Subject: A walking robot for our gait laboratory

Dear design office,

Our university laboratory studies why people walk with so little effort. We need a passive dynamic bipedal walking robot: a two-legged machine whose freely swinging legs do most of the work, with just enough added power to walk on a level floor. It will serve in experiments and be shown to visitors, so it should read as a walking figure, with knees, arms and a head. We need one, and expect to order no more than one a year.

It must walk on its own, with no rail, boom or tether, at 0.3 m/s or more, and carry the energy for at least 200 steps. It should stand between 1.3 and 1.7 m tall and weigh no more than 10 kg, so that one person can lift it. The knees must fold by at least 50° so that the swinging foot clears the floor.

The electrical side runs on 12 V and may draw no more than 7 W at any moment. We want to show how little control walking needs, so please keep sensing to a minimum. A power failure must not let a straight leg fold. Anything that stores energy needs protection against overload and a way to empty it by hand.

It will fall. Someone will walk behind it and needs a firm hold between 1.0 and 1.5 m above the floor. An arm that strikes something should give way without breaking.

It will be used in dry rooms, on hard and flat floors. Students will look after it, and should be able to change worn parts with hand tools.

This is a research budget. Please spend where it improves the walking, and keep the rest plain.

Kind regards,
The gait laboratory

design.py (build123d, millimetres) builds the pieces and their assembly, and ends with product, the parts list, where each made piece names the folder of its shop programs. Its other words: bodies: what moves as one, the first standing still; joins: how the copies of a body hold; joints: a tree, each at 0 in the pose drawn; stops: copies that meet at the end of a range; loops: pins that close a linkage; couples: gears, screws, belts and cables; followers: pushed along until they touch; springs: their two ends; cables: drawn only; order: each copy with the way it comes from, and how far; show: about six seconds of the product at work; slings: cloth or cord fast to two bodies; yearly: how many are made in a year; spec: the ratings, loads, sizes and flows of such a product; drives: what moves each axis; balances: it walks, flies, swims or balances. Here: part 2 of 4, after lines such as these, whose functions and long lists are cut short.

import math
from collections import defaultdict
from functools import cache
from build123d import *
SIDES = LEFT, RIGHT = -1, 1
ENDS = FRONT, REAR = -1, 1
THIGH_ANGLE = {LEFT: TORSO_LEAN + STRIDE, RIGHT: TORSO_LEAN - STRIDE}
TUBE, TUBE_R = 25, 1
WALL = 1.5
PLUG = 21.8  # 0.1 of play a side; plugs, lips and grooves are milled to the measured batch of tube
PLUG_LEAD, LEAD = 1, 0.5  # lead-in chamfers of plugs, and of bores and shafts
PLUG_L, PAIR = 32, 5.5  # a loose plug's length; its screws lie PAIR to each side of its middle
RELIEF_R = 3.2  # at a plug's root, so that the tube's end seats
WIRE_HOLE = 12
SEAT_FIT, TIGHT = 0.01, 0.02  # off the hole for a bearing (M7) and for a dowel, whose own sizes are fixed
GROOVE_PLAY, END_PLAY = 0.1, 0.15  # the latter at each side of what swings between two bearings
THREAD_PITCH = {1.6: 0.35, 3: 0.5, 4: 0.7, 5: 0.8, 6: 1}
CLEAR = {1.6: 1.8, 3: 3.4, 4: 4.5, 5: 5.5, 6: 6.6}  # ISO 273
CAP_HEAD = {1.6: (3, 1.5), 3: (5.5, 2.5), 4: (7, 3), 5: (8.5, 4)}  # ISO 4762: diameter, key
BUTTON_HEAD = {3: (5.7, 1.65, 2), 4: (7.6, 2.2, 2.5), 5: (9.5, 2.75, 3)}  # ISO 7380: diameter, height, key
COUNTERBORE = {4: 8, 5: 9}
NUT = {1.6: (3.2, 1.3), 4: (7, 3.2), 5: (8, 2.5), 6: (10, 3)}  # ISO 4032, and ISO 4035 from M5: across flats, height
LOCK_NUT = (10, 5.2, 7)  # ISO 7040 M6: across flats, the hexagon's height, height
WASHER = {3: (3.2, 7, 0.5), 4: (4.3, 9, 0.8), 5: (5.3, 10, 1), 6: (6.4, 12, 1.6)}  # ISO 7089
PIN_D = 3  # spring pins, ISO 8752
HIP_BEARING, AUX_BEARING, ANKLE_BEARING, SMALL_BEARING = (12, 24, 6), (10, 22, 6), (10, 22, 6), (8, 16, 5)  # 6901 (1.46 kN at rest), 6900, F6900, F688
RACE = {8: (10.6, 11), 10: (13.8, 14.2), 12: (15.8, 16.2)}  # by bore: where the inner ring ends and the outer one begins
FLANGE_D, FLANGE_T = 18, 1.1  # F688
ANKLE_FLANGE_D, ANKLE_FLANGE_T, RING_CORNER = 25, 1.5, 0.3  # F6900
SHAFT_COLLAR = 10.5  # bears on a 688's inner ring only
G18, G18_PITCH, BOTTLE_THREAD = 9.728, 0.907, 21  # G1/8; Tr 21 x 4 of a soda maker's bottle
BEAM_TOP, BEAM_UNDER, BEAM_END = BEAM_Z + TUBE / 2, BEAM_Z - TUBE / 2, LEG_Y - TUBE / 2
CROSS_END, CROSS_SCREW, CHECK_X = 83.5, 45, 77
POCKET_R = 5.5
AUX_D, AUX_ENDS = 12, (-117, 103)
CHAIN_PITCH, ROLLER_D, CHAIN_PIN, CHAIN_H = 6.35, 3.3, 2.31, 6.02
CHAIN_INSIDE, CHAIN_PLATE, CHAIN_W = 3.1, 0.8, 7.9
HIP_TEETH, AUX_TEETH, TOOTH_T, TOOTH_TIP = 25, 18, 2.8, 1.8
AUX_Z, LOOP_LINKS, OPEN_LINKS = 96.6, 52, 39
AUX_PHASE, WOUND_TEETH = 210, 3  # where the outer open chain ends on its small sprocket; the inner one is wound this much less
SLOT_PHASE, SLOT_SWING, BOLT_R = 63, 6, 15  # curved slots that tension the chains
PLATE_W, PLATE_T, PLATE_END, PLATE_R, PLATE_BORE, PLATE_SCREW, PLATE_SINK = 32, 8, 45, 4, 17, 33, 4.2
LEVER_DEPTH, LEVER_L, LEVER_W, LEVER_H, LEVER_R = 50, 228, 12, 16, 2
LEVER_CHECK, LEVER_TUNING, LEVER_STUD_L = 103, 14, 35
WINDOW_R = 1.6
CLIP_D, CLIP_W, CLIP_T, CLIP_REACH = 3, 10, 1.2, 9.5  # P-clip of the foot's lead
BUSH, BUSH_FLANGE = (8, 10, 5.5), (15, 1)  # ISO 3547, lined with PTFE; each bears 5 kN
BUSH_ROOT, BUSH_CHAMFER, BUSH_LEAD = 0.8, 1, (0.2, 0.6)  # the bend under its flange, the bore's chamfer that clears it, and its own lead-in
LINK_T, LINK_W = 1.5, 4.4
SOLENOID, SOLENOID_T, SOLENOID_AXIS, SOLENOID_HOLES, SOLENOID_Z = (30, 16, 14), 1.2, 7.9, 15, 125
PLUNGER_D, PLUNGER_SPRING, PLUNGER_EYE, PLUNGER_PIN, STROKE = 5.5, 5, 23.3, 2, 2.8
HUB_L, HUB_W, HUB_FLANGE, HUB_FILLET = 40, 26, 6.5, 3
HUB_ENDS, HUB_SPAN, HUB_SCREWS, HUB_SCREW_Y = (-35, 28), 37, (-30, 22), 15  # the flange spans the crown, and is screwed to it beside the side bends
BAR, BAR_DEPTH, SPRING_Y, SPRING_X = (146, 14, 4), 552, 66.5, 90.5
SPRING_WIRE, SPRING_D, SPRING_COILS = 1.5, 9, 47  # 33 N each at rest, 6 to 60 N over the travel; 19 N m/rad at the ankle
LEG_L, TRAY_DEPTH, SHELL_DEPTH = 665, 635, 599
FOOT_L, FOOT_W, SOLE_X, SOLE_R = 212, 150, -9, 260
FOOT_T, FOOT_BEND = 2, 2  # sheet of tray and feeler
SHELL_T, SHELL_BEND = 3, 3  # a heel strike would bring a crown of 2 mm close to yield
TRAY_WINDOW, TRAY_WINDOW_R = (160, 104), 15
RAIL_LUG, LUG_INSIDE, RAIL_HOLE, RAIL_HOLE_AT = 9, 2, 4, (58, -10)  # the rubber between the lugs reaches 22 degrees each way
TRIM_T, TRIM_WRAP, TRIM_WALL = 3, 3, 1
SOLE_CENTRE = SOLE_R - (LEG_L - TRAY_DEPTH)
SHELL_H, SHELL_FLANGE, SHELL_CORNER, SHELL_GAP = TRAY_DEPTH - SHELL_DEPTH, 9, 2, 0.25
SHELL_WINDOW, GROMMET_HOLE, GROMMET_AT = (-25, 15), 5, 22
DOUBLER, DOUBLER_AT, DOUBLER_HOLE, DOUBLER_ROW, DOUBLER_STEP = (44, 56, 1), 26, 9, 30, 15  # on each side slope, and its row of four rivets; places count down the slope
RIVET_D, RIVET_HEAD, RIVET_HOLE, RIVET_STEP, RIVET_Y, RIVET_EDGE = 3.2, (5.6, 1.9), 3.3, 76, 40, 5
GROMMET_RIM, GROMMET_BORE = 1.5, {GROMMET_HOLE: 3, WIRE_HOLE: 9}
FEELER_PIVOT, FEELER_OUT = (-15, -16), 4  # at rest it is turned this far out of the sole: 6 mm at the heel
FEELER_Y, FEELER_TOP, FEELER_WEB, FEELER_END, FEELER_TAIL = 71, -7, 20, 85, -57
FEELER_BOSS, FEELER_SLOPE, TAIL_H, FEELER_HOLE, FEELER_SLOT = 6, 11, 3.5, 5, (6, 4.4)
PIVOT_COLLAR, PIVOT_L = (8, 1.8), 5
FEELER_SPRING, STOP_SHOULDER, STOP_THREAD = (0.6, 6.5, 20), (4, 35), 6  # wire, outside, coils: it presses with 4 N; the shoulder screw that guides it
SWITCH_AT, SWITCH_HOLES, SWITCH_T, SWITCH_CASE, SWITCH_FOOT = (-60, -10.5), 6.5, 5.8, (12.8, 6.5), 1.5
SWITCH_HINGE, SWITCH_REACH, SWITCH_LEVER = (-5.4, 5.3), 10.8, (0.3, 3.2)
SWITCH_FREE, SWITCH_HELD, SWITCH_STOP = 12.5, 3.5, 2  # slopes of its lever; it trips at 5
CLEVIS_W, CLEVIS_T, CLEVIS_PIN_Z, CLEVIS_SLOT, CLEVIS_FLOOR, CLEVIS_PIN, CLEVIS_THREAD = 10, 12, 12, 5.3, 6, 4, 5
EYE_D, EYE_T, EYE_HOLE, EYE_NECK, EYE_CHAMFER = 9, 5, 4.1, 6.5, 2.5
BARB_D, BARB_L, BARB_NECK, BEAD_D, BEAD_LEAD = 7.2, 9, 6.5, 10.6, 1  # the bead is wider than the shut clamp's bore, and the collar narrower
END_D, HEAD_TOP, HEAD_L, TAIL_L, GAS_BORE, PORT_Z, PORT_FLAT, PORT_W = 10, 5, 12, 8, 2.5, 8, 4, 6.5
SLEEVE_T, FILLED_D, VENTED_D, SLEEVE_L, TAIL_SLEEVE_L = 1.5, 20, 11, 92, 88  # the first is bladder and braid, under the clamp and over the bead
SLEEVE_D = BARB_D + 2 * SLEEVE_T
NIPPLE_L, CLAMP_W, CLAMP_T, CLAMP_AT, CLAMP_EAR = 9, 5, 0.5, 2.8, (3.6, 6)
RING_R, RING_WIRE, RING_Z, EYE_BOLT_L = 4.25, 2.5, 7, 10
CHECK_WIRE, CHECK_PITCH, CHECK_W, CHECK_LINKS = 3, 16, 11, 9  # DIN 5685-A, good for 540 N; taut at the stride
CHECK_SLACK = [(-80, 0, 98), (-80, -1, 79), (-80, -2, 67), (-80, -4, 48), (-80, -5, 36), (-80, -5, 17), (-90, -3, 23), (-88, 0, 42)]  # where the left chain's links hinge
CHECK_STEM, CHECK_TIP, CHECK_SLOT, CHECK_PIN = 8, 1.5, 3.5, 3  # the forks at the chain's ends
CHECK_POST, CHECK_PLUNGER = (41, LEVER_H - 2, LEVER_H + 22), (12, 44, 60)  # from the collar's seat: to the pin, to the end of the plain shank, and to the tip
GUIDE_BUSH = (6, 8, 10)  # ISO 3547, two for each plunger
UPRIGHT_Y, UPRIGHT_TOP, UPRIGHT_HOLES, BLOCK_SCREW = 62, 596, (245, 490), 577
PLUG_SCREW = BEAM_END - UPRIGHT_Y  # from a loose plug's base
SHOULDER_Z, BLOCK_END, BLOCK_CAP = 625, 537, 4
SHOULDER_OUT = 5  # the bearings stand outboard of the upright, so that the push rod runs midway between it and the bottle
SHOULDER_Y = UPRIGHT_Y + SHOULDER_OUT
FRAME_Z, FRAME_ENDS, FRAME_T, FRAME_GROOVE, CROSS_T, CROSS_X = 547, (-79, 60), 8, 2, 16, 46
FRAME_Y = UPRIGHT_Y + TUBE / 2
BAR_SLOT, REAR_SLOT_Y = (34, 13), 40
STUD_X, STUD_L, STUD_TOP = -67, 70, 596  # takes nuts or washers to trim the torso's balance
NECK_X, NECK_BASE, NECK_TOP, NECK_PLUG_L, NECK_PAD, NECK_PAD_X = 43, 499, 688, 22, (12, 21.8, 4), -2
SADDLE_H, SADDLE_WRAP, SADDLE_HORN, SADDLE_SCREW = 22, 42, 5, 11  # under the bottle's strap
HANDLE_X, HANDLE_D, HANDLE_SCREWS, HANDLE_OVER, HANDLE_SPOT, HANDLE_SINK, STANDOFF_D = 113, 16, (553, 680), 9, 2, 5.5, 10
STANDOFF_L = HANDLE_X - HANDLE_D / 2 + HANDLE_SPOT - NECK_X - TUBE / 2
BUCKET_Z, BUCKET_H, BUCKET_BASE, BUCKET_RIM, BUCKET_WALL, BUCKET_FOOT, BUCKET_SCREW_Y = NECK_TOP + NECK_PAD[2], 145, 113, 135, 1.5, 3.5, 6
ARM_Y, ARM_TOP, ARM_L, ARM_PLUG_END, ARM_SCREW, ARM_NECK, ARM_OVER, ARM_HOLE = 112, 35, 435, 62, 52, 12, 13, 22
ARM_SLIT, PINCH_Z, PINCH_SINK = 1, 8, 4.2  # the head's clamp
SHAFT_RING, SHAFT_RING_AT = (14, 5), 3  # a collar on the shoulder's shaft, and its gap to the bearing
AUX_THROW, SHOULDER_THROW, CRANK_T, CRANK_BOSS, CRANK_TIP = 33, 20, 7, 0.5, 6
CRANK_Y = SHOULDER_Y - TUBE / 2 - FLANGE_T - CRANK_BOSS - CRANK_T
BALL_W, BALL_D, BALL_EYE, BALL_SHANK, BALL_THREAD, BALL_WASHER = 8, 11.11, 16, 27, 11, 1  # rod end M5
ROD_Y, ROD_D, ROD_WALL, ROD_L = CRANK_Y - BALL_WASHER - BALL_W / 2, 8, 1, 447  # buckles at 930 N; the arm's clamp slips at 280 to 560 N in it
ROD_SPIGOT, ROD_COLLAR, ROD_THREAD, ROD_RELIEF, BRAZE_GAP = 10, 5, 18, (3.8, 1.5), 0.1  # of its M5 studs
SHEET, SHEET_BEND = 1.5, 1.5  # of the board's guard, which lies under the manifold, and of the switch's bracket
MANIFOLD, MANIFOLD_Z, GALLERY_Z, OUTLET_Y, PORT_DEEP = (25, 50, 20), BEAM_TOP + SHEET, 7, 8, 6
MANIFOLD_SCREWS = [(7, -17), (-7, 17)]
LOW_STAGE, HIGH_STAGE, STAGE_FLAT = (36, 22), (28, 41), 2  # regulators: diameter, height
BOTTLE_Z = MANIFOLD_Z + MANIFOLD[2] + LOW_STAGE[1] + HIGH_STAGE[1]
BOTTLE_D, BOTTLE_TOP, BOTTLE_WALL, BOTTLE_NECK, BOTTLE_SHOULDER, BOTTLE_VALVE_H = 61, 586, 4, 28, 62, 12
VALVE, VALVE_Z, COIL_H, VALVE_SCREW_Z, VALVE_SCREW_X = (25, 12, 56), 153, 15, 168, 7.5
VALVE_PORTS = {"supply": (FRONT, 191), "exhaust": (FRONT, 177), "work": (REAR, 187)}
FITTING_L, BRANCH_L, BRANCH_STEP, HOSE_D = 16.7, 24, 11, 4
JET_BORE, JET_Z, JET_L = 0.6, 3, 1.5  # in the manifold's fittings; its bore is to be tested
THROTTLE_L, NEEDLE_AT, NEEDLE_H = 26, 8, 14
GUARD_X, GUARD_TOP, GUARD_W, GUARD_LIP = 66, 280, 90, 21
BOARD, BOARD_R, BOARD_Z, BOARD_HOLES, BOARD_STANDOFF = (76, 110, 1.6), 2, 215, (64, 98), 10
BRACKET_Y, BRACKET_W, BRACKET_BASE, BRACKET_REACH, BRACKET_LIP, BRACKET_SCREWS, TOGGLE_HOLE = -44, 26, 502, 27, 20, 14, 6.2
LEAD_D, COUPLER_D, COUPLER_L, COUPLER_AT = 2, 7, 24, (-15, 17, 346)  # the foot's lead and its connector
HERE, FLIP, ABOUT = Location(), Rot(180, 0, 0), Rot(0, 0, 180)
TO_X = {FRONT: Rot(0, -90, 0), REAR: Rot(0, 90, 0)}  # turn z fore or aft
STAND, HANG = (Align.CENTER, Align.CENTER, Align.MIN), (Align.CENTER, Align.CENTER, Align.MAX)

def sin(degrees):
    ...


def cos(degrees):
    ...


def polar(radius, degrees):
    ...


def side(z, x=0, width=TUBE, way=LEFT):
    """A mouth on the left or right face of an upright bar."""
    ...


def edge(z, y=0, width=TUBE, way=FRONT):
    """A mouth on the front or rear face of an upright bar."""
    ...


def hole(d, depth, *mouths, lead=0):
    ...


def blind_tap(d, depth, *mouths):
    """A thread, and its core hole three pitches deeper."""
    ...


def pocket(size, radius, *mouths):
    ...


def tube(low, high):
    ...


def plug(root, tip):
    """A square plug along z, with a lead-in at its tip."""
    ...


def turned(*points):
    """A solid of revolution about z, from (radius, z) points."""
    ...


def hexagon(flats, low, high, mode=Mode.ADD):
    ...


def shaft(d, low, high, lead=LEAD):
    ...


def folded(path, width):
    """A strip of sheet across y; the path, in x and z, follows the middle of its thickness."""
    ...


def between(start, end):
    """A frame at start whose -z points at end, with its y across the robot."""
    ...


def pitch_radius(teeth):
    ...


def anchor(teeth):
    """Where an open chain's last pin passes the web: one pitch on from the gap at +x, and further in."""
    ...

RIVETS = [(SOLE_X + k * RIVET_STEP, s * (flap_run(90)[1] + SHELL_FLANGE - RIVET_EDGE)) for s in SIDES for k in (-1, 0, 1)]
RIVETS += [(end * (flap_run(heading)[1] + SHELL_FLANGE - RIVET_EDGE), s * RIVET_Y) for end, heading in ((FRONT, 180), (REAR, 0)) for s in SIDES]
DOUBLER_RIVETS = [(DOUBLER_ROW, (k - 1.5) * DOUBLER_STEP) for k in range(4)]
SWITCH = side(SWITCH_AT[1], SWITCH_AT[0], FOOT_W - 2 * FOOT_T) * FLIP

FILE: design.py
@cache
def make_foot_doubler():
    """Stiffens a side slope, between the ankle and the rail; x runs down the slope."""
    with BuildPart() as plate:
        with BuildSketch():
            with Locations((DOUBLER_AT, 0)):
                RectangleRounded(DOUBLER[0], DOUBLER[1], SHELL_CORNER)
            with Locations((GROMMET_AT, 0)):
                Circle(DOUBLER_HOLE / 2, mode=Mode.SUBTRACT)
            with Locations(*DOUBLER_RIVETS):
                Circle(RIVET_HOLE / 2, mode=Mode.SUBTRACT)
        extrude(amount=DOUBLER[2])
    return plate.part


@cache
def rail_outline():
    """In x and z: the sole's arc, between two lugs that keep the rubber in place."""
    top = -FOOT_T - FOOT_BEND
    with BuildSketch() as rail:
        with Locations((SOLE_X, SOLE_CENTRE)):
            Circle(SOLE_R - LUG_INSIDE)
        with Locations((SOLE_X, top)):
            Rectangle(FOOT_L - 2 * RAIL_LUG, SOLE_R, align=(Align.CENTER, Align.MAX), mode=Mode.SUBTRACT)
        with Locations((SOLE_X, SOLE_CENTRE)):
            Circle(SOLE_R - TRIM_T)
        with Locations((SOLE_X, top)):
            Rectangle(FOOT_L, SOLE_R, align=(Align.CENTER, Align.MAX), mode=Mode.INTERSECT)
        fillet([corner for corner in rail.vertices() if corner.Y < top - 1 and abs(corner.X - SOLE_X) > FOOT_L / 2 - 1], 1)
    return rail.sketch


@cache
def make_sole_tray():
    flat = FOOT_W / 2 - FOOT_T - FOOT_BEND
    with BuildPart() as tray:
        with BuildSketch(Plane.YZ.offset(SOLE_X)):
            with Locations((0, -FOOT_T - FOOT_BEND)):
                SlotCenterToCenter(2 * flat, 2 * (FOOT_T + FOOT_BEND))
                SlotCenterToCenter(2 * flat, 2 * FOOT_BEND, mode=Mode.SUBTRACT)
                Rectangle(FOOT_W, FOOT_W, align=(Align.CENTER, Align.MIN), mode=Mode.INTERSECT)
        extrude(amount=FOOT_L / 2, both=True)
        with BuildSketch(*[Plane.XZ.offset(s * (FOOT_W - FOOT_T) / 2) for s in SIDES]):
            add(rail_outline())
        extrude(amount=FOOT_T / 2, both=True)
        pocket((*TRAY_WINDOW, FOOT_T), TRAY_WINDOW_R, Pos(SOLE_X, 0, 0))
        hole(RIVET_HOLE, FOOT_T, *[Pos(x, y, 0) for x, y in RIVETS])
        hole(CLEAR[4], FOOT_T, *[Pos(SPRING_X, s * SPRING_Y, 0) for s in SIDES])
        hole(CLEAR[1.6], FOOT_T, *[SWITCH * Pos(end * SWITCH_HOLES / 2, 0) for end in ENDS])
        hole(CLEAR[3], FOOT_W, side(FEELER_PIVOT[1], FEELER_PIVOT[0], FOOT_W))
        hole(RAIL_HOLE, FOOT_W, side(RAIL_HOLE_AT[1], RAIL_HOLE_AT[0], FOOT_W))
    return tray.part


RUNNER_TOP = FEELER_TOP - FOOT_T - FOOT_BEND
RUNNER_TIP = Vector(FEELER_END, RUNNER_TOP) - Vector(FEELER_PIVOT)
FEELER_SWING = math.degrees(math.asin((-FOOT_T - FEELER_PIVOT[1]) / RUNNER_TIP.length) - math.asin(RUNNER_TIP.Y / RUNNER_TIP.length))  # until the tips meet the tray


@cache
def runner_outline():
    """In x and z. Pressed in, its edge is the sole's arc from 8 to 21 degrees; ahead of the pivot, its tail holds the switch's lever."""
    (x, z), tail = FEELER_PIVOT, SWITCH_AT[1] - SWITCH_HINGE[1] - SWITCH_REACH * sin(SWITCH_HELD) - SWITCH_LEVER[0] / 2
    keel = (FEELER_END, z - FEELER_BOSS - (FEELER_END - x) * sin(FEELER_SLOPE) / cos(FEELER_SLOPE))
    with BuildSketch() as runner:
        Polygon((FEELER_TAIL, tail), (FEELER_TAIL, tail - TAIL_H), (x, z - FEELER_BOSS), keel, (FEELER_END, RUNNER_TOP), (x - FEELER_BOSS, RUNNER_TOP), (x - 2 * FEELER_BOSS, tail), align=None)
        with Locations(Pos(x, z) * Rot(0, 0, -FEELER_OUT) * Pos(SOLE_X - x, SOLE_CENTRE - z)):
            Circle(SOLE_R, mode=Mode.INTERSECT)
        fillet(runner.vertices().group_by(Axis.X)[-1].sort_by(Axis.Y)[0], FOOT_T)
    return runner.sketch


@cache
def make_feeler():
    """Whichever rail lands first, the floor lifts its runner and the tail lets go of the switch, which so never bears a load."""
    flat, middle = FEELER_Y - FOOT_T - FOOT_BEND, HUB_SCREWS[1]
    with BuildPart() as feeler:
        with BuildSketch(Plane.YZ.offset(middle)):
            with Locations((0, RUNNER_TOP)):
                SlotCenterToCenter(2 * flat, 2 * (FOOT_T + FOOT_BEND))
                SlotCenterToCenter(2 * flat, 2 * FOOT_BEND, mode=Mode.SUBTRACT)
                Rectangle(FOOT_W, FOOT_W, align=(Align.CENTER, Align.MIN), mode=Mode.INTERSECT)
        extrude(amount=FEELER_WEB / 2, both=True)
        with BuildSketch(*[Plane.XZ.offset(s * (FEELER_Y - FOOT_T / 2)) for s in SIDES]):
            add(runner_outline())
        extrude(amount=FOOT_T / 2, both=True)
        with BuildSketch(Plane.XY.offset(FEELER_TOP)):
            with Locations((middle + LEAD, 0)):
                SlotOverall(*FEELER_SLOT)
        extrude(amount=-FOOT_T, mode=Mode.SUBTRACT)
        hole(FEELER_HOLE, FOOT_W, side(FEELER_PIVOT[1], FEELER_PIVOT[0], FOOT_W))
    return feeler.part


@cache
def make_feeler_pivot():
    """Screwed to the inside of a rail."""
    collar, journal = PIVOT_COLLAR[0] / 2, (FEELER_HOLE - GROOVE_PLAY) / 2
    with BuildPart() as pivot:
        turned((0, 0), (collar, 0), (collar, PIVOT_COLLAR[1]), (journal, PIVOT_COLLAR[1]), (journal, PIVOT_L - RING_CORNER), (journal - RING_CORNER, PIVOT_L), (0, PIVOT_L))
        hole(3, PIVOT_L, FLIP)
    return pivot.part


# Muscles


@cache
def make_clevis():
    with BuildPart() as clevis:
        with BuildSketch(Plane.XZ):
            Rectangle(CLEVIS_W, CLEVIS_PIN_Z, align=(Align.CENTER, Align.MIN))
            with Locations((0, CLEVIS_PIN_Z)):
                Circle(CLEVIS_W / 2)
        extrude(amount=CLEVIS_T / 2, both=True)
        with Locations((0, 0, CLEVIS_FLOOR)):
            Box(CLEVIS_W, CLEVIS_SLOT, CLEVIS_PIN_Z, align=STAND, mode=Mode.SUBTRACT)
        hole(CLEVIS_PIN - TIGHT, CLEVIS_T, side(CLEVIS_PIN_Z, 0, CLEVIS_T))
        hole(4, CLEVIS_FLOOR, FLIP)
    return clevis.part


def spigot(collar):
    """The outline of a muscle's end from its collar down: a neck for the clamp, and a bead that traps the braid behind it."""
    neck, bead, end = -collar - BARB_NECK, BEAD_D / 2, -collar - BARB_L
    return [(END_D / 2, -collar), (BARB_D / 2, -collar), (BARB_D / 2, neck), (bead, neck), (bead, end + BEAD_LEAD), (bead - BEAD_LEAD, end), (0, end)]


@cache
def make_muscle_head():
    """Hangs on its pin inside the crossbar, with the gas port at +x."""
    with BuildPart() as head:
        turned((0, HEAD_TOP), (END_D / 2 - PLUG_LEAD, HEAD_TOP), (END_D / 2, HEAD_TOP - PLUG_LEAD), *spigot(HEAD_L))
        with Locations((PORT_FLAT, 0, -PORT_Z)):
            Box(END_D, END_D, PORT_W, align=(Align.MIN, Align.CENTER, Align.CENTER), mode=Mode.SUBTRACT)
        hole(EYE_HOLE, END_D, side(0, 0, END_D))
        hole(GAS_BORE, HEAD_L + BARB_L - PORT_Z + 2, Pos(0, 0, -HEAD_L - BARB_L) * FLIP)
        blind_tap(3, 5, edge(-PORT_Z, 0, 2 * PORT_FLAT, REAR))
    return head.part


@cache
def make_muscle_tail():
    eye = EYE_D / 2
    with BuildPart() as tail:
        turned((0, eye), (eye - EYE_CHAMFER, eye), (eye, eye - EYE_CHAMFER), (eye, -EYE_NECK), (END_D / 2, -EYE_NECK), *spigot(TAIL_L))
        with Locations(*[(0, s * (EYE_T + EYE_D) / 2, -EYE_NECK) for s in SIDES]):
            Box(END_D, EYE_D, EYE_NECK + eye, align=STAND, mode=Mode.SUBTRACT)
        hole(EYE_HOLE, EYE_T, side(0, 0, EYE_T))
    return tail.part


# Torso


@cache
def make_upright():
    """Stands on the waist beam; its valve sits on the -y wall."""
    with BuildPart() as upright:
        tube(0, UPRIGHT_TOP - BEAM_TOP)
        hole(WIRE_HOLE, TUBE, *[side(z - BEAM_TOP) for z in UPRIGHT_HOLES])
        hole(CLEAR[4], TUBE, side(BLOCK_SCREW - BEAM_TOP), *[edge(PLUG_SCREW, dy) for dy in (-PAIR, PAIR)])
        hole(CLEAR[4], WALL, side(FRAME_Z - BEAM_TOP))
        hole(CLEAR[3], WALL, *[side(VALVE_SCREW_Z - BEAM_TOP, end * VALVE_SCREW_X) for end in ENDS])
    return upright.part


@cache
def make_shoulder_block():
    """On the upright's axis, at the shoulder's height; its head stands out toward -y, and its plug reaches down behind the frame."""
    out = Pos(0, -SHOULDER_OUT, 0)
    with BuildPart() as block:
        with BuildSketch(Plane.XZ.offset(SHOULDER_OUT)):
            Circle(TUBE / 2)
            Rectangle(TUBE, SHOULDER_Z - UPRIGHT_TOP, align=(Align.CENTER, Align.MAX))
        extrude(amount=TUBE / 2, both=True)
        with Locations((0, 0, UPRIGHT_TOP - SHOULDER_Z)):
            Box(TUBE, TUBE, BLOCK_CAP, align=STAND)
        plug(UPRIGHT_TOP - SHOULDER_Z, BLOCK_END - SHOULDER_Z)
        hole(2 * RELIEF_R, PLUG, *[side(UPRIGHT_TOP - SHOULDER_Z - RELIEF_R, end * PLUG / 2, PLUG) for end in ENDS])
        hole(SMALL_BEARING[1] - SEAT_FIT, TUBE, *[out * side(0, way=s) for s in SIDES], lead=0.3)
        hole(4, PLUG, *[side(z - SHOULDER_Z, 0, PLUG) for z in (FRAME_Z, BLOCK_SCREW)])
        hole(WIRE_HOLE, PLUG, side((FRAME_Z + BLOCK_SCREW) / 2 - SHOULDER_Z, 0, PLUG))  # lightening
    return block.part


@cache
def make_frame_side():
    """Grooved on z = 0 for the upright and the two bars; turned over, it serves the other side."""
    with BuildPart() as bar:
        with BuildSketch():
            with Locations((sum(FRAME_ENDS) / 2, 0)):
                RectangleRounded(FRAME_ENDS[1] - FRAME_ENDS[0], TUBE, 2)
        extrude(amount=FRAME_T)
        for x, width, screw in ((-CROSS_X, CROSS_T, 5), (0, TUBE, 4), (CROSS_X, CROSS_T, 5)):
            with Locations((x, 0, 0)):
                Box(width + GROOVE_PLAY, TUBE, FRAME_GROOVE, align=STAND, mode=Mode.SUBTRACT)
            hole(CLEAR[screw], FRAME_T, Pos(x, 0, FRAME_T))
        hole(CLEAR[4], TUBE, side(FRAME_T / 2, STUD_X))
    return bar.part


def frame_bar():
    with BuildSketch(Plane.XZ) as section:
        RectangleRounded(CROSS_T, TUBE, LEVER_R)
    extrude(section.sketch, amount=FRAME_Y, both=True)
    blind_tap(5, 12, *[side(0, 0, 2 * FRAME_Y, s) for s in SIDES])


@cache
def make_front_bar():
    with BuildPart() as bar:
        frame_bar()
        pocket((BAR_SLOT[1], BAR_SLOT[0], CROSS_T), POCKET_R, edge(0, 0, CROSS_T))
        hole(4, CROSS_T, *[edge(0, BRACKET_Y + s * BRACKET_SCREWS / 2, CROSS_T) for s in SIDES])
    return bar.part


@cache
def make_rear_bar():
    with BuildPart() as bar:
        frame_bar()
        pocket((BAR_SLOT[1], BAR_SLOT[0], CROSS_T), POCKET_R, *[edge(0, s * REAR_SLOT_Y, CROSS_T) for s in SIDES])
        hole(5, CROSS_T, edge(HANDLE_SCREWS[0] - FRAME_Z, 0, CROSS_T))
    return bar.part


@cache
def make_neck():
    """The rear bar passes through it, and lies against its rear wall."""
    with BuildPart() as neck:
        tube(0, NECK_TOP - NECK_BASE)
        pocket((CROSS_T + GROOVE_PLAY, TUBE + 2 * GROOVE_PLAY, TUBE), WINDOW_R, side(FRAME_Z - NECK_BASE, CROSS_X - NECK_X - GROOVE_PLAY / 2))
        hole(CLEAR[5], WALL, *[edge(z - NECK_BASE, way=REAR) for z in HANDLE_SCREWS], *[edge(z - NECK_BASE) for z in (SHOULDER_Z, HANDLE_SCREWS[1])])
        hole(CLEAR[4], TUBE, side(SADDLE_SCREW))
    return neck.part


@cache
def make_bottle_saddle():
    """Plugs the neck's lower end. The strap draws the bottle into its hollow, which locates it sideways and backs the strap's whole width."""
    half, tip = TUBE / 2, polar(BOTTLE_D / 2, SADDLE_WRAP) - Vector(NECK_X, 0)
    flank = [(tip.X, tip.Y), (tip.X + SADDLE_HORN, tip.Y), (half, half)]
    with BuildPart() as saddle:
        plug(0, NECK_PLUG_L)
        with BuildSketch() as outline:
            Polygon(*[(x, -y) for x, y in flank], *flank[::-1], align=None)
            with Locations((-NECK_X, 0)):
                Circle(BOTTLE_D / 2, mode=Mode.SUBTRACT)
            fillet([corner for corner in outline.vertices() if abs(corner.X - tip.X) < LEAD or corner.X > 0], TUBE_R)
        extrude(amount=-SADDLE_H)
        hole(4, PLUG, side(SADDLE_SCREW, 0, PLUG))
    return saddle.part


@cache
def make_neck_plug():
    """Its pad reaches up inside the bucket's foot"""
    with BuildPart() as block:
        plug(0, -NECK_PLUG_L)
        with Locations((NECK_PAD_X, 0, 0)):
            Box(*NECK_PAD, align=STAND)
        blind_tap(4, 11, *[Pos(NECK_PAD_X, s * BUCKET_SCREW_Y, NECK_PAD[2]) for s in SIDES])
        hole(5, PLUG, edge(HANDLE_SCREWS[1] - NECK_TOP, 0, PLUG))
    return block.part


@cache
def make_handle():
    span = HANDLE_SCREWS[1] - HANDLE_SCREWS[0]
    with BuildPart() as handle:
        shaft(HANDLE_D, -HANDLE_OVER, span + HANDLE_OVER)
        hole(CLEAR[5], HANDLE_D, *[edge(z, 0, HANDLE_D) for z in (0, span)])
        hole(STANDOFF_D + 0.2, HANDLE_SPOT, *[edge(z, 0, HANDLE_D) for z in (0, span)])
        hole(COUNTERBORE[5], HANDLE_SINK, *[edge(z, 0, HANDLE_D, REAR) for z in (0, span)])
    return handle.part


@cache
def make_handle_standoff():
    with BuildPart() as standoff:
        shaft(STANDOFF_D, 0, STANDOFF_L)
        hole(CLEAR[5], STANDOFF_L, FLIP)
    return standoff.part


@cache
def make_manifold():
    """Gas comes in on top. A gallery joins two outlets in front, a relief valve at one end and a dump valve at the other."""
    with BuildPart() as block:
        with BuildSketch():
            RectangleRounded(MANIFOLD[0], MANIFOLD[1], 2)
        extrude(amount=MANIFOLD[2])
        core = 5 - THREAD_PITCH[5]
        outlets = [edge(GALLERY_Z, s * OUTLET_Y, MANIFOLD[0]) for s in SIDES]
        hole(G18, 8, Pos(0, 0, MANIFOLD[2]))
        hole(8.8, MANIFOLD[2] - GALLERY_Z - 1, Pos(0, 0, MANIFOLD[2]))
        hole(core, MANIFOLD[1], side(GALLERY_Z, 0, MANIFOLD[1]))
        hole(core, MANIFOLD[0] / 2 - 1, *outlets)
        hole(5, PORT_DEEP, *outlets, *[side(GALLERY_Z, 0, MANIFOLD[1], s) for s in SIDES])
        blind_tap(4, 11, *[Pos(x, y, 0) * FLIP for x, y in MANIFOLD_SCREWS])
    return block.part


GUARD_PATH = [(-TUBE / 2, SHEET / 2), (GUARD_X - SHEET / 2, SHEET / 2), (GUARD_X - SHEET / 2, GUARD_TOP - BEAM_TOP - SHEET / 2), (GUARD_X - GUARD_LIP, GUARD_TOP - BEAM_TOP - SHEET / 2)]
BOARD_SCREWS = [(s * BOARD_HOLES[0] / 2, end * BOARD_HOLES[1] / 2) for s in SIDES for end in ENDS]


@cache
def make_board_guard():
    """Its foot is clamped between the waist beam and the manifold."""
    with BuildPart() as guard:
        folded(GUARD_PATH, GUARD_W)
        hole(CLEAR[4], SHEET, *[Pos(x, y, SHEET) for x, y in MANIFOLD_SCREWS])
        hole(CLEAR[3], SHEET, *[edge(BOARD_Z - BEAM_TOP + dz, y, 2 * GUARD_X, REAR) for y, dz in BOARD_SCREWS])
    return guard.part


@cache
def make_board():
    with BuildPart() as board:
        with BuildSketch():
            RectangleRounded(BOARD[0], BOARD[1], BOARD_R)
            with Locations(*BOARD_SCREWS):
                Circle(1.6, mode=Mode.SUBTRACT)
        extrude(amount=BOARD[2])
    return board.part


BRACKET_PATH = [(-SHEET / 2, FRAME_Z + TUBE / 2 - BRACKET_BASE), (-SHEET / 2, SHEET / 2), (SHEET / 2 - BRACKET_REACH, SHEET / 2), (SHEET / 2 - BRACKET_REACH, BRACKET_LIP)]


@cache
def make_switch_bracket():
    with BuildPart() as bracket:
        folded(BRACKET_PATH, BRACKET_W)
        hole(CLEAR[4], SHEET, *[edge(FRAME_Z - BRACKET_BASE, s * BRACKET_SCREWS / 2, 0, REAR) for s in SIDES])
        hole(TOGGLE_HOLE, SHEET, Pos(-BRACKET_REACH / 2, 0, SHEET))
    return bracket.part


# Arms


@cache
def make_arm():
    with BuildPart() as arm:
        tube(-ARM_L, -ARM_TOP)
        hole(CLEAR[4], TUBE, side(-ARM_SCREW))
    return arm.part


@cache
def make_arm_head():
    """A slit clamp on the greased shaft, set to slip at 5.5 N m, or 13 N at the arm's tip: twice what walking asks. After a fall the arm is turned back by hand."""
    with BuildPart() as head:
        plug(-ARM_TOP, -ARM_PLUG_END)
        with BuildSketch(Plane.XZ) as neck:
            with Locations((0, -ARM_TOP)):
                Rectangle(PLUG, ARM_TOP + ARM_OVER, align=(Align.CENTER, Align.MIN))
            fillet(neck.vertices().group_by(Axis.Y)[-1], PLATE_R)
        extrude(amount=ARM_NECK / 2, both=True)
        hole(SMALL_BEARING[0], ARM_NECK, side(0, 0, ARM_NECK), lead=LEAD)
        hole(4, PLUG, side(-ARM_SCREW, 0, PLUG))
        hole(CLEAR[4], ARM_NECK, side(-ARM_HOLE, 0, ARM_NECK))
        with Locations((0, 0, -ARM_HOLE)):
            Box(ARM_SLIT, ARM_NECK, ARM_HOLE + ARM_OVER, align=STAND, mode=Mode.SUBTRACT)
        for d, depth in ((4, PLUG), (CLEAR[4], PLUG / 2), (COUNTERBORE[4], PINCH_SINK)):
            hole(d, depth, edge(PINCH_Z, 0, PLUG))
    return head.part


@cache
def make_shoulder_shaft():
    """Along z, outward from the robot's middle."""
    inner, outer = SHOULDER_Y + TUBE / 2 + FLANGE_T, ARM_Y - ARM_NECK / 2
    with BuildPart() as pin:
        shaft(SMALL_BEARING[0], CRANK_Y, ARM_Y + ARM_NECK / 2)
        with Locations((0, 0, inner)):
            Cylinder(SHAFT_COLLAR / 2, outer - inner, align=STAND)
        with Locations((0, 0, inner + SHAFT_RING_AT)):
            Cylinder(SHAFT_RING[0] / 2, SHAFT_RING[1], align=STAND)
        hole(PIN_D, TUBE, side(CRANK_Y + CRANK_T / 2))
    return pin.part


def crank(bore, throw):
    """Points along -x; its hub is twice the bore across."""
    slope = math.degrees(math.asin((bore - CRANK_TIP) / throw))
    flank = [tuple(Vector(x, 0) + polar(r, way * (90 + slope)))[:2] for way, x, r in ((1, 0, bore), (1, -throw, CRANK_TIP), (-1, -throw, CRANK_TIP), (-1, 0, bore))]
    with BuildSketch() as outline:
        with BuildLine():
            Line(flank[0], flank[1])
            ThreePointArc(flank[1], (-throw - CRANK_TIP, 0), flank[2])
            Line(flank[2], flank[3])
            ThreePointArc(flank[3], (bore, 0), flank[0])
        make_face()
    extrude(outline.sketch, amount=CRANK_T, dir=(0, 0, 1))
    hole(5, CRANK_T, Pos(-throw, 0, CRANK_T))
    hole(PIN_D, TUBE, side(CRANK_T / 2))


@cache
def make_aux_crank():
    with BuildPart() as lever:
        crank(AUX_D, AUX_THROW)
        hole(AUX_D, CRANK_T, Pos(0, 0, CRANK_T), lead=LEAD)
    return lever.part


@cache
def make_shoulder_crank():
    with BuildPart() as lever:
        crank(SMALL_BEARING[0], SHOULDER_THROW)
        with Locations((0, 0, CRANK_T)):
            Cylinder(SHAFT_COLLAR / 2, CRANK_BOSS, align=STAND)
        hole(SMALL_BEARING[0], CRANK_T + CRANK_BOSS, Pos(0, 0, CRANK_T + CRANK_BOSS), lead=0.3)
    return lever.part


@cache
def make_push_rod():
    with BuildPart() as rod:
        Cylinder(ROD_D / 2, ROD_L)
        Cylinder(ROD_D / 2 - ROD_WALL, ROD_L, mode=Mode.SUBTRACT)
    return rod.part


@cache
def make_rod_stud():
    """Silver-brazed into each end of a push rod."""
    plug_r, root, relief, end = (ROD_D - BRAZE_GAP) / 2 - ROD_WALL, ROD_RELIEF[0] / 2, ROD_COLLAR + ROD_RELIEF[1], ROD_COLLAR + ROD_THREAD
    with BuildPart() as stud:
        turned((0, -ROD_SPIGOT), (plug_r - LEAD, -ROD_SPIGOT), (plug_r, LEAD - ROD_SPIGOT), (plug_r, 0), (ROD_D / 2, 0), (ROD_D / 2, ROD_COLLAR),
               (root, ROD_COLLAR), (root, relief), (2.5, relief), (2.5, end - 2.5 + root), (root, end), (0, end))
    return stud.part


# Fasteners and bearings


def screw_shank(d, length):
    turned((0, 0), (d / 2, 0), (d / 2, 0.12 * d - length), (0.38 * d, -length), (0, -length))

@cache
def make_cap_screw(d, length):
    head, key = CAP_HEAD[d]
    with BuildPart() as screw:
        screw_shank(d, length)
        turned((0, 0), (head / 2, 0), (head / 2, 0.9 * d), (0.45 * head, d), (0, d))
        hexagon(key, 0.45 * d, d, Mode.SUBTRACT)
    return screw.part


@cache
def make_button_screw(d, length):
    head, height, key = BUTTON_HEAD[d]
    with BuildPart() as screw:
        screw_shank(d, length)
        with BuildSketch(Plane.XZ):
            with BuildLine():
                Polyline((0.3 * head, 0.9 * height), (0, 0.9 * height), (0, 0), (head / 2, 0), (head / 2, 0.15 * height))
                RadiusArc((head / 2, 0.15 * height), (0.3 * head, 0.9 * height), -0.6 * head)
            make_face()
        revolve(axis=Axis.Z)
        hexagon(key, 0.4 * height, height, Mode.SUBTRACT)
    return screw.part


@cache
def make_shoulder_screw():
    """Its shoulder stands on z = 0."""
    d, length = STOP_SHOULDER
    with BuildPart() as screw:
        screw_shank(3, STOP_THREAD)
        turned((0, 0), (d / 2, 0), (d / 2, length), (3.5, length), (3.5, length + 2.7), (3.2, length + 3), (0, length + 3))
        hexagon(2, length + 1.5, length + 3, Mode.SUBTRACT)
    return screw.part


@cache
def make_stud(d, length, key=0):
    """Threaded rod; with a key, a set screw."""
    with BuildPart() as stud:
        screw_shank(d, length)
        if key:
            hexagon(key, -key, 0, Mode.SUBTRACT)
    return stud.part


@cache
def make_nut(d):
    with BuildPart() as nut:
        hexagon(NUT[d][0], 0, NUT[d][1])
        hole(d, NUT[d][1], FLIP)
    return nut.part


@cache
def make_lock_nut():
    flats, hexagon_h, height = LOCK_NUT
    with BuildPart() as nut:
        hexagon(flats, 0, hexagon_h)
        turned((0, hexagon_h), (0.47 * flats, hexagon_h), (0.4 * flats, height), (0, height))
        hole(6, height, FLIP)
    return nut.part


@cache
def make_ring(bore, outside, width):
    """A washer, or a ring of a bearing."""
    with BuildPart() as ring:
        Cylinder(outside / 2, width, align=STAND)
        hole(bore, width, FLIP)
    return ring.part


@cache
def make_inner_ring(bearing):
    bore, _, width = bearing
    with BuildPart() as ring:
        Cylinder(RACE[bore][0] / 2, width, align=STAND)
        hole(bore, width, FLIP, Pos(0, 0, width), lead=RING_CORNER)
    return ring.part


def make_outer_ring(bearing):
    return make_ring(RACE[bearing[0]][1], *bearing[1:])


@cache
def make_flanged_ring(bearing, flange_d, flange_t):
    """The flange is on top, and the shields lie below the faces."""
    bore, outside, width = bearing
    shield, rim, seat = RACE[bore][1] / 2, outside / 2 - 1, width - flange_t
    with BuildPart() as ring:
        turned((shield, 0.3), (rim, 0.3), (rim, 0), (outside / 2, 0), (outside / 2, seat), (flange_d / 2, seat), (flange_d / 2, width), (rim, width), (rim, width - 0.3), (shield, width - 0.3))
    return ring.part


@cache
def make_knee_bush():
    """Its flange stands on z = 0."""
    (bore, outside, length), (flange, wall) = BUSH, BUSH_FLANGE
    with BuildPart() as bush:
        turned((0, wall), (flange / 2, wall), (flange / 2, 0), (outside / 2, 0), (outside / 2, wall - length + BUSH_LEAD[1]), (outside / 2 - BUSH_LEAD[0], wall - length), (0, wall - length))
        fillet(bush.edges().filter_by(GeomType.CIRCLE).sort_by(lambda ring: abs(ring.arc_center.Z) + abs(ring.radius - outside / 2))[0], BUSH_ROOT)
        hole(bore, length, Pos(0, 0, wall), lead=LEAD)
    return bush.part


@cache
def make_guide_bush():
    (bore, outside, length), (step, lead) = GUIDE_BUSH, BUSH_LEAD
    with BuildPart() as bush:
        turned((0, 0), (outside / 2 - step, 0), (outside / 2, lead), (outside / 2, length - lead), (outside / 2 - step, length), (0, length))
        hole(bore, length, FLIP, Pos(0, 0, length), lead=step)
    return bush.part


@cache
def make_dowel(d, length):
    with BuildPart() as pin:
        Cylinder(d / 2, length)
        chamfer(pin.edges().filter_by(GeomType.CIRCLE), d / 10)
    return pin.part


@cache
def make_spring_pin(d, length):
    wall = d / 5
    with BuildPart() as pin:
        Cylinder(d / 2, length)
        chamfer(pin.edges().filter_by(GeomType.CIRCLE), wall / 2)
        Cylinder(d / 2 - wall, length, mode=Mode.SUBTRACT)
        with Locations((0, d / 2, 0)):
            Box(0.6 * wall, d, length, mode=Mode.SUBTRACT)
    return pin.part


@cache
def make_rivet(grip):
    head, crown = RIVET_HEAD
    dome = (head**2 / 4 + crown**2) / (2 * crown)
    with BuildPart() as rivet:
        with BuildSketch(Plane.XZ):
            with BuildLine():
                RadiusArc((0, crown), (head / 2, 0), dome)
                Polyline((head / 2, 0), (RIVET_D / 2, 0), (RIVET_D / 2, -grip), (head / 2, -grip))
                RadiusArc((head / 2, -grip), (0, -grip - crown), dome)
                Line((0, -grip - crown), (0, crown))
            make_face()
        revolve(axis=Axis.Z)
    return rivet.part


@cache
def make_eye_bolt(length):
    """M4; its ring lies in x and z."""
    with BuildPart() as bolt:
        screw_shank(4, length)
        turned((0, 0), (3.5, 0), (3.5, 1), (1.5, RING_Z - RING_R), (0, RING_Z - RING_R))
        with Locations((0, 0, RING_Z)):
            Torus(RING_R, RING_WIRE / 2, rotation=(90, 0, 90))
    return bolt.part


@cache
def make_board_standoff():
    with BuildPart() as standoff:
        hexagon(5.5, 0, BOARD_STANDOFF)
        hole(3, BOARD_STANDOFF, FLIP)
    return standoff.part


@cache
def make_rod_end():
    with BuildPart() as body:
        Cylinder(BALL_EYE / 2, BALL_W - 2, rotation=(90, 0, 0))
        fillet(body.edges().filter_by(GeomType.CIRCLE), 0.9)
        with Locations((0, 0, -BALL_SHANK)):
            Cylinder(4.5, BALL_SHANK - (BALL_D + BALL_EYE) / 4, align=STAND)
        hexagon(9, -BALL_SHANK, 4 - BALL_SHANK)
        hole(5, BALL_THREAD, Pos(0, 0, -BALL_SHANK) * FLIP)
        Sphere(BALL_D / 2 + 0.03, mode=Mode.SUBTRACT)
    return body.part


@cache
def make_rod_end_ball():
    with BuildPart() as ball:
        Sphere(BALL_D / 2, rotation=(90, 0, 0))
        Box(BALL_D, BALL_W, BALL_D, mode=Mode.INTERSECT)
        hole(5, BALL_W, side(0, 0, BALL_W))
    return ball.part


# Roller chains. Each lies in a plane about the hip axis, with the auxiliary shaft at +y.


def chain_pins(*wraps):
    """Pins a pitch apart along wraps (the centre's height, teeth, from, to) and the straight runs between them."""
    on = lambda wrap, angle: Vector(0, wrap[0]) + polar(pitch_radius(wrap[1]), angle)
    pins, ahead = [], 0
    for wrap, following in zip(wraps, (*wraps[1:], None)):
        _, teeth, start, end = wrap
        length = abs(end - start) * teeth / 360
        while ahead < length + (0 if following else 0.5):
            pins.append(on(wrap, start + (end - start) * ahead / length))
            ahead += 1
        ahead -= length
        if following:
            leaves, meets = on(wrap, end), on(following, following[2])
            length = (meets - leaves).length / CHAIN_PITCH
            while ahead < length:
                pins.append(leaves + (meets - leaves) * ahead / length)
                ahead += 1
            ahead -= length
    return pins


def roller_chain(pins):
    """Outer and inner links in turn, from pin to pin."""
    ends, inner_w = [(end * CHAIN_PITCH / 2, 0) for end in ENDS], CHAIN_INSIDE + 2 * CHAIN_PLATE
    with BuildSketch() as plate:
        SlotCenterToCenter(CHAIN_PITCH, CHAIN_H)
    with BuildPart() as inner:
        extrude(plate.sketch, amount=inner_w / 2, both=True)
        Box(2 * CHAIN_PITCH, CHAIN_PITCH, CHAIN_INSIDE, mode=Mode.SUBTRACT)
        with Locations(*ends):
            Cylinder(ROLLER_D / 2, CHAIN_INSIDE)
            Cylinder(CHAIN_PIN / 2 + 0.05, inner_w, mode=Mode.SUBTRACT)
    with BuildPart() as outer:
        extrude(plate.sketch, amount=inner_w / 2 + CHAIN_PLATE + 0.05, both=True)
        Box(2 * CHAIN_PITCH, CHAIN_PITCH, inner_w + 0.1, mode=Mode.SUBTRACT)
        with Locations(*ends):
            Cylinder(CHAIN_PIN / 2, CHAIN_W)
    links = [Pos((p + q) / 2) * Rot(0, 0, math.degrees(math.atan2(q.Y - p.Y, q.X - p.X))) for p, q in zip(pins, pins[1:])]
    return Part([place * (outer, inner)[k % 2].part.solid() for k, place in enumerate(links)])


CROSS_SLOPE = math.degrees(math.asin((pitch_radius(HIP_TEETH) + pitch_radius(AUX_TEETH)) / AUX_Z))
LOOP_SLOPE = math.degrees(math.asin((pitch_radius(HIP_TEETH) - pitch_radius(AUX_TEETH)) / AUX_Z))
AUX_GAP = {(LEFT, LEFT): AUX_PHASE, (LEFT, RIGHT): AUX_PHASE - WOUND_TEETH * 360 / AUX_TEETH, (RIGHT, LEFT): AUX_PHASE - 180}
LOOP_PINS = chain_pins((AUX_Z, AUX_TEETH, AUX_GAP[RIGHT, LEFT], 180 - LOOP_SLOPE), (0, HIP_TEETH, 180 - LOOP_SLOPE, 360 + LOOP_SLOPE), (AUX_Z, AUX_TEETH, LOOP_SLOPE, AUX_GAP[RIGHT, LEFT]))


def hip_gap(leg, way):
    """The angle of a large sprocket, in its chain's plane."""
    if leg == LEFT:
        wound = OPEN_LINKS - 2 - AUX_Z * cos(CROSS_SLOPE) / CHAIN_PITCH - (AUX_GAP[leg, way] + CROSS_SLOPE) * AUX_TEETH / 360
        return 180 - CROSS_SLOPE + wound * 360 / HIP_TEETH
    seated = min(LOOP_PINS, key=lambda pin: pin.Y)
    gaps = [math.degrees(math.atan2(seated.Y, seated.X)) + k * 360 / HIP_TEETH for k in range(HIP_TEETH)]
    return min(gaps, key=lambda gap: abs((gap + SLOT_PHASE + THIGH_ANGLE[leg]) % 90 - 45))


@cache
def make_straight_chain():
    return roller_chain(LOOP_PINS[:LOOP_LINKS] + LOOP_PINS[:1])


@cache
def make_crossed_chain(way):
    """One run of the crossed drive; the other one lies on the far side of the thigh, so that the two don't rub."""
    hip, aux = hip_gap(LEFT, way), AUX_GAP[LEFT, way]
    pins = chain_pins((0, HIP_TEETH, hip, 180 - CROSS_SLOPE), (AUX_Z, AUX_TEETH, -CROSS_SLOPE, aux))
    return roller_chain([anchor(HIP_TEETH).rotate(Axis.Z, hip), *pins, Vector(0, AUX_Z) + anchor(AUX_TEETH).rotate(Axis.Z, aux)])


def check_pins(s):
    """The pins at a check chain's ends, about its hip."""
    return Vector(-CHECK_X, 0, BEAM_UNDER - CHECK_PLUNGER[0]), Vector(-LEVER_CHECK, 0, LEVER_H / 2 - LEVER_DEPTH + CHECK_POST[0]).rotate(Axis.Y, THIGH_ANGLE[s])


@cache
def make_check_chain(s):
    top, low = check_pins(s)
    over = (top - low).normalized() * CHECK_PIN / 2
    taut = [top + over + (low - top - 2 * over) * k / CHECK_LINKS for k in range(CHECK_LINKS + 1)]
    meets = [top, *map(Vector, CHECK_SLACK), low] if s == LEFT else taut
    with BuildPart() as link:
        with BuildSketch(Plane.XZ, mode=Mode.PRIVATE) as centre_line:
            SlotOverall(CHECK_PITCH + CHECK_WIRE, CHECK_W - CHECK_WIRE, rotation=90)
        with BuildSketch():
            with Locations(((CHECK_W - CHECK_WIRE) / 2, 0)):
                Circle(CHECK_WIRE / 2)
        sweep(path=centre_line.sketch.wire())
    return Part([between((p + q) / 2, q) * Rot(0, 0, 90 * (k % 2)) * link.part.solid() for k, (p, q) in enumerate(zip(meets, meets[1:]))])


# Muscles. The sleeve is pushed over a spigot's bead first. The ear clamp, 11.8 across as sold, then passes the collar from the pin's end,
# goes over the sleeve's 11, and is shut to 10.2, which squeezes bladder and braid from 1.9 to 1.5.


@cache
def make_sleeve(d, collar, length, wall):
    shoulder, neck, waist, bulge = -collar - BARB_NECK, -collar - BARB_L, d / 2 - wall, BEAD_D / 2 + SLEEVE_T
    swell, clamped = neck - (d - BARB_D), -collar - CLAMP_AT - CLAMP_W / 2
    with BuildPart() as sleeve:
        with BuildSketch(Plane.XZ):
            with BuildLine():
                Polyline((bulge, neck), (bulge, shoulder), (SLEEVE_D / 2, clamped), (SLEEVE_D / 2, -collar), (BARB_D / 2, -collar), (BARB_D / 2, shoulder), (BEAD_D / 2, shoulder), (BEAD_D / 2, neck),
                         (waist, swell), (waist, -collar - length), (d / 2, -collar - length), (d / 2, swell))
                TangentArc((d / 2, swell), (bulge, neck), tangent=(0, 1))
            make_face()
        revolve(axis=Axis.Z)
    return sleeve.part


def make_head_sleeve(d):
    return make_sleeve(d, HEAD_L, SLEEVE_L, 0.4)


def make_tail_sleeve(d):
    return make_sleeve(d - 0.9, TAIL_L, TAIL_SLEEVE_L, 1.2)


@cache
def make_ear_clamp():
    with BuildPart() as clamp:
        with BuildSketch():
            Circle(SLEEVE_D / 2 + CLAMP_T)
            with Locations((SLEEVE_D / 2 + 1, 0)):
                RectangleRounded(*CLAMP_EAR, 1)
                RectangleRounded(*[size - 2 * CLAMP_T for size in CLAMP_EAR], 1 - CLAMP_T, mode=Mode.SUBTRACT)
            Circle(SLEEVE_D / 2, mode=Mode.SUBTRACT)
        extrude(amount=CLAMP_W / 2, both=True)
    return clamp.part


@cache
def make_nipple():
    with BuildPart() as nipple:
        screw_shank(3, 3)
        hexagon(5, 0, 3)
        turned((0, 3), (1.3, 3), (1.3, NIPPLE_L - 3), (1.7, NIPPLE_L - 3), (1.2, NIPPLE_L), (0, NIPPLE_L))
        hole(1.6, NIPPLE_L + 3, Pos(0, 0, NIPPLE_L))
    return nipple.part


# Knee and foot units


def along_plunger(x):
    return Locations(Pos(x, 0, SOLENOID_AXIS) * TO_X[REAR])


@cache
def make_solenoid_frame():
    length, width, height = SOLENOID
    with BuildPart() as frame:
        Box(length, width, height, align=STAND)
        with Locations((0, 0, SOLENOID_T)):
            Box(length - 2 * SOLENOID_T, width, height, align=STAND, mode=Mode.SUBTRACT)
        hole(3, SOLENOID_T, *[Pos(end * SOLENOID_HOLES / 2, 0, 0) * FLIP for end in ENDS])
        with along_plunger(-length / 2):
            Cylinder(PLUNGER_D / 2, 0.3 * length, align=STAND)  # the fixed core, which the plunger meets
        with along_plunger(length / 2):
            Cylinder(PLUNGER_D / 2 + 0.1, SOLENOID_T, align=HANG, mode=Mode.SUBTRACT)
    return frame.part


@cache
def make_solenoid_coil():
    inside = SOLENOID[0] - 2 * SOLENOID_T
    with BuildPart() as coil:
        with along_plunger(0):
            Cylinder(SOLENOID[2] - SOLENOID_AXIS - 0.4, inside)
            Cylinder(PLUNGER_D / 2 + 0.1, inside, mode=Mode.SUBTRACT)
    return coil.part


PLUNGER_CLIP = SOLENOID[0] / 2 + PLUNGER_SPRING


@cache
def make_plunger():
    tip = PLUNGER_CLIP + 6
    with BuildPart() as plunger:
        with along_plunger(tip):
            Cylinder(PLUNGER_D / 2, tip + 0.2 * SOLENOID[0], align=HANG)
            Box(PLUNGER_D, LINK_T + 0.15, 5.4, align=HANG, mode=Mode.SUBTRACT)
        with along_plunger(PLUNGER_CLIP):
            Cylinder(PLUNGER_D / 2 + 1.6, 0.6, align=STAND)
        hole(PLUNGER_PIN, PLUNGER_D, side(SOLENOID_AXIS, PLUNGER_EYE, PLUNGER_D))
    return plunger.part


@cache
def make_coil_spring(wire, outside, coils, length):
    rise = length - wire - 0.04
    with BuildPart() as spring:
        with BuildLine():
            coil = Helix(rise / coils, rise, (outside - wire) / 2, center=(0, 0, wire / 2 + 0.02))
        with BuildSketch(Plane(origin=coil @ 0, z_dir=coil % 0)):
            Circle(wire / 2)
        sweep(is_frenet=True)
    return spring.part


def make_plunger_spring():
    return make_coil_spring(0.4, PLUNGER_D + 1.4, 5, PLUNGER_SPRING + STROKE)


STOP_SEAT = SHELL_H - SHELL_T - HUB_FLANGE - WASHER[3][2]


def make_feeler_spring():
    return make_coil_spring(*FEELER_SPRING, STOP_SEAT - FEELER_TOP)


SPRING_ENDS = Vector(TUBE / 2 + BAR[2] + RING_Z, 0, -BAR_DEPTH), Vector(SPRING_X, 0, RING_Z - TRAY_DEPTH)


@cache
def make_ankle_spring():
    """Hangs from the middle of one eye to that of the other."""
    span, coil = (SPRING_ENDS[0] - SPRING_ENDS[1]).length, (SPRING_D - SPRING_WIRE) / 2
    hook = RING_R - RING_WIRE / 2 - SPRING_WIRE / 2 + coil
    body = span - 2 * (hook + coil)
    with BuildPart() as spring:
        with BuildSketch(Plane.XZ):
            with Locations((coil, -span / 2)):
                Rectangle(SPRING_WIRE / 4, body)
                with GridLocations(0, body / (SPRING_COILS - 1), 1, SPRING_COILS):
                    Circle(SPRING_WIRE / 2)
            with Locations(*[(coil / 2, end * body / 2 - span / 2) for end in ENDS]):
                Rectangle(coil, SPRING_WIRE / 2)
        revolve(axis=Axis.Z)
        with Locations((0, 0, -hook), (0, 0, hook - span)):
            Torus(coil, SPRING_WIRE / 2, rotation=(0, 90, 90))
    return spring.part


@cache
def make_sole_rubber():
    """U-shaped edge trim, bent round a rail."""
    with BuildPart() as trim:
        for width, outside, mode in ((FOOT_T + 2 * TRIM_WALL, SOLE_R, Mode.ADD), (FOOT_T, SOLE_R - TRIM_T, Mode.SUBTRACT)):
            with BuildSketch(Plane.XZ):
                with Locations((SOLE_X, SOLE_CENTRE)):
                    Circle(outside)
                    Circle(SOLE_R - TRIM_T - TRIM_WRAP, mode=Mode.SUBTRACT)
                    Rectangle(FOOT_L - 2 * RAIL_LUG, SOLE_R, align=(Align.CENTER, Align.MAX), mode=Mode.INTERSECT)
            extrude(amount=width / 2, both=True, mode=mode)
    return trim.part


@cache
def make_grommet(d, panel):
    bore, groove, rim = GROMMET_BORE[d] / 2, d / 2, d / 2 + GROMMET_RIM
    with BuildPart() as grommet:
        turned((bore, GROMMET_RIM), (rim - 0.7, GROMMET_RIM), (rim, 0.7), (rim, 0), (groove, 0), (groove, -panel), (rim, -panel), (rim, -panel - 0.7), (rim - 0.7, -panel - GROMMET_RIM), (bore, -panel - GROMMET_RIM))
    return grommet.part


@cache
def make_switch_case():
    with BuildPart() as case:
        with Locations((0, SWITCH_CASE[1] / 2 - SWITCH_FOOT, 0)):
            Box(*SWITCH_CASE, SWITCH_T, align=STAND)
        chamfer(case.edges().filter_by(Axis.Z), 0.4)
        hole(2, SWITCH_T, *[Pos(end * SWITCH_HOLES / 2, 0, SWITCH_T) for end in ENDS])
        with Locations((*SWITCH_HINGE, SWITCH_T / 2)):
            Cylinder(0.65, SWITCH_LEVER[1] + 0.2, mode=Mode.SUBTRACT)
        with Locations(*[(k * 5.08, -SWITCH_FOOT, SWITCH_T / 2) for k in (-1, 0, 1)]):
            Box(0.5, 3.5, 1.2, align=(Align.CENTER, Align.MAX, Align.CENTER))
    return case.part


@cache
def make_switch_lever():
    with BuildPart() as lever:
        with Locations(Pos(*SWITCH_HINGE, SWITCH_T / 2) * Rot(0, 0, SWITCH_HELD)):
            Cylinder(0.6, SWITCH_LEVER[1])
            Box(SWITCH_REACH, *SWITCH_LEVER, align=(Align.MIN, Align.CENTER, Align.CENTER))
    return lever.part


@cache
def make_lead_clip():
    """About its screw, with the loop at +x."""
    loop = CLIP_D / 2 + CLIP_T
    with BuildPart() as clip:
        with BuildSketch():
            Circle(CLIP_W / 2)
            Rectangle(CLIP_REACH, CLIP_W, align=(Align.MIN, Align.CENTER))
        extrude(amount=2 * CLIP_T)
        with Locations(side(loop, CLIP_REACH, 0)):
            Cylinder(loop, CLIP_W)
            Cylinder(CLIP_D / 2, CLIP_W, mode=Mode.SUBTRACT)
        hole(CLEAR[4], 2 * CLIP_T, FLIP)
    return clip.part


@cache
def make_coupler(way):
    """Half of a two-pole connector, along z from their joint."""
    r = COUPLER_D / 2
    with BuildPart() as half:
        turned((0, 0), (r, 0), (r, way * 0.7 * COUPLER_L), (LEAD_D, way * COUPLER_L), (0, way * COUPLER_L))
    return half.part


# Gas supply


@cache
def make_bottle():
    """From the face of its valve. It stands upside down, so its dip tube draws gas from above the liquid"""
    r, neck, top, shoulder = BOTTLE_D / 2, BOTTLE_NECK / 2, BOTTLE_TOP - BOTTLE_Z, BOTTLE_VALVE_H + BOTTLE_SHOULDER
    with BuildPart() as bottle:
        for inset, mode in ((0, Mode.ADD), (BOTTLE_WALL, Mode.SUBTRACT)):
            with BuildSketch(Plane.XZ) as section:
                with BuildLine():
                    root, brim = (neck - inset, 2 * BOTTLE_VALVE_H + inset), (r - inset, shoulder)
                    Polyline(root, (neck - inset, BOTTLE_VALVE_H + inset), (0, BOTTLE_VALVE_H + inset), (0, top - inset), (r - inset, top - inset), brim)
                    TangentArc(brim, root, tangent=(0, -1))
                make_face()
                fillet(section.vertices().sort_by_distance((r, top))[0], 2 * BOTTLE_WALL - inset)
            revolve(axis=Axis.Z, mode=mode)
    return bottle.part


@cache
def make_bottle_collar():
    with BuildPart() as collar:
        turned((0, BOTTLE_VALVE_H), (BOTTLE_NECK / 2 + 3, BOTTLE_VALVE_H), (BOTTLE_D / 2 - 1, 3 * BOTTLE_VALVE_H), (BOTTLE_D / 2 - 1, 4 * BOTTLE_VALVE_H), (0, 4 * BOTTLE_VALVE_H))
        add(Solid(max(make_bottle().shells(), key=lambda shell: shell.area)), mode=Mode.SUBTRACT)
    return collar.part


@cache
def make_bottle_valve():
    with BuildPart() as valve:
        shaft(BOTTLE_THREAD, 1 - BOTTLE_VALVE_H, 1)
        hexagon(27, 0, BOTTLE_VALVE_H)
    return valve.part


def stage_port(size):
    return edge(size[1] / 4, 0, size[0] - 2 * STAGE_FLAT)


@cache
def make_regulator(size, port, depth):
    """Screws into what is below it, and has its inlet on top. The first stage has a port for a relief valve in front"""
    d, height = size
    with BuildPart() as regulator:
        screw_shank(G18, 7)
        turned((0, 0), (d / 2 - 1, 0), (d / 2, 1), (d / 2, height - 1), (d / 2 - 1, height), (0, height))
        with Locations((0, 0, height / 4)), PolarLocations(d / 2, 4):  # spanner flats
            Box(2 * STAGE_FLAT, d, height / 3, mode=Mode.SUBTRACT)
        hole(port, depth, Pos(0, 0, height))
        if size == HIGH_STAGE:
            hole(5, PORT_DEEP, stage_port(size))
    return regulator.part


def push_in(length):
    """A straight fitting for an M5 port and the hose."""
    screw_shank(5, 4)
    hexagon(10, 0, 4)
    turned((0, 4), (4.9, 4), (4.9, length - 2.2), (3, length - 2.2), (3, length - 1), (4.5, length - 1), (4.5, length), (0, length))
    hole(HOSE_D, FITTING_L - 2, Pos(0, 0, length))
    hole(GAS_BORE, length + 4, Pos(0, 0, length))


@cache
def make_fitting():
    with BuildPart() as fitting:
        push_in(FITTING_L)
        with Locations((0, 0, JET_Z)):
            Cylinder(HOSE_D / 2 + LEAD, JET_L, align=STAND)
        hole(JET_BORE, JET_L, Pos(0, 0, JET_Z + JET_L))
    return fitting.part


@cache
def make_flow_control():
    """Its needle stands toward +x: a boss, a lock nut, the stem and its knob."""
    with BuildPart() as control:
        push_in(THROTTLE_L)
        with Locations(edge(NEEDLE_AT, 0, 2 * NEEDLE_H, REAR)):
            Cylinder(2.5, 3, align=HANG)
            Cylinder(1.5, NEEDLE_H - 3, align=HANG)
        with Locations(edge(NEEDLE_AT, 0, 6, REAR)):
            Cylinder(3, 4, align=STAND)
        with BuildSketch(Plane(edge(NEEDLE_AT, 0, NEEDLE_H, REAR))):
            RegularPolygon(2.75, 6, major_radius=False)
        extrude(amount=2)
    return control.part


@cache
def make_branch():
    with BuildPart() as branch:
        screw_shank(5, 4)
        hexagon(10, 0, 4)
        with BuildSketch(Plane.XY.offset(4)):
            SlotCenterToCenter(BRANCH_STEP, 9.8)
        extrude(amount=6)
        outlets = [Pos(end * BRANCH_STEP / 2, 0, BRANCH_L) for end in ENDS]
        with Locations(*outlets):
            Cylinder(4.8, BRANCH_L - 10, align=HANG)
        hole(HOSE_D, BRANCH_L - 10, *outlets)
    return branch.part


@cache
def make_port_valve(d, length):
    """A silencer, relief valve or dump valve for an M5 port."""
    with BuildPart() as valve:
        screw_shank(5, 4)
        hexagon(8, 0, 4)
        turned((0, 4), (d / 2, 4), (d / 2, length - 1), (d / 2 - 1, length), (0, length))
    return valve.part


def valve_port(port):
    end, z = VALVE_PORTS[port]
    return edge(z - VALVE_Z, 0, VALVE[0], end)


@cache
def make_valve():
    with BuildPart() as valve:
        with BuildSketch():
            RectangleRounded(VALVE[0], VALVE[1], 0.4)
        extrude(amount=VALVE[2])
        hole(5, PORT_DEEP, *[valve_port(port) for port in VALVE_PORTS])
        hole(CLEAR[3], VALVE[1], *[side(VALVE_SCREW_Z - VALVE_Z, end * VALVE_SCREW_X, VALVE[1]) for end in ENDS])
    return valve.part


@cache
def make_valve_coil():
    with BuildPart() as coil:
        with BuildSketch():
            RectangleRounded(COIL_H, VALVE[1], 2)
        extrude(amount=COIL_H)
    return coil.part
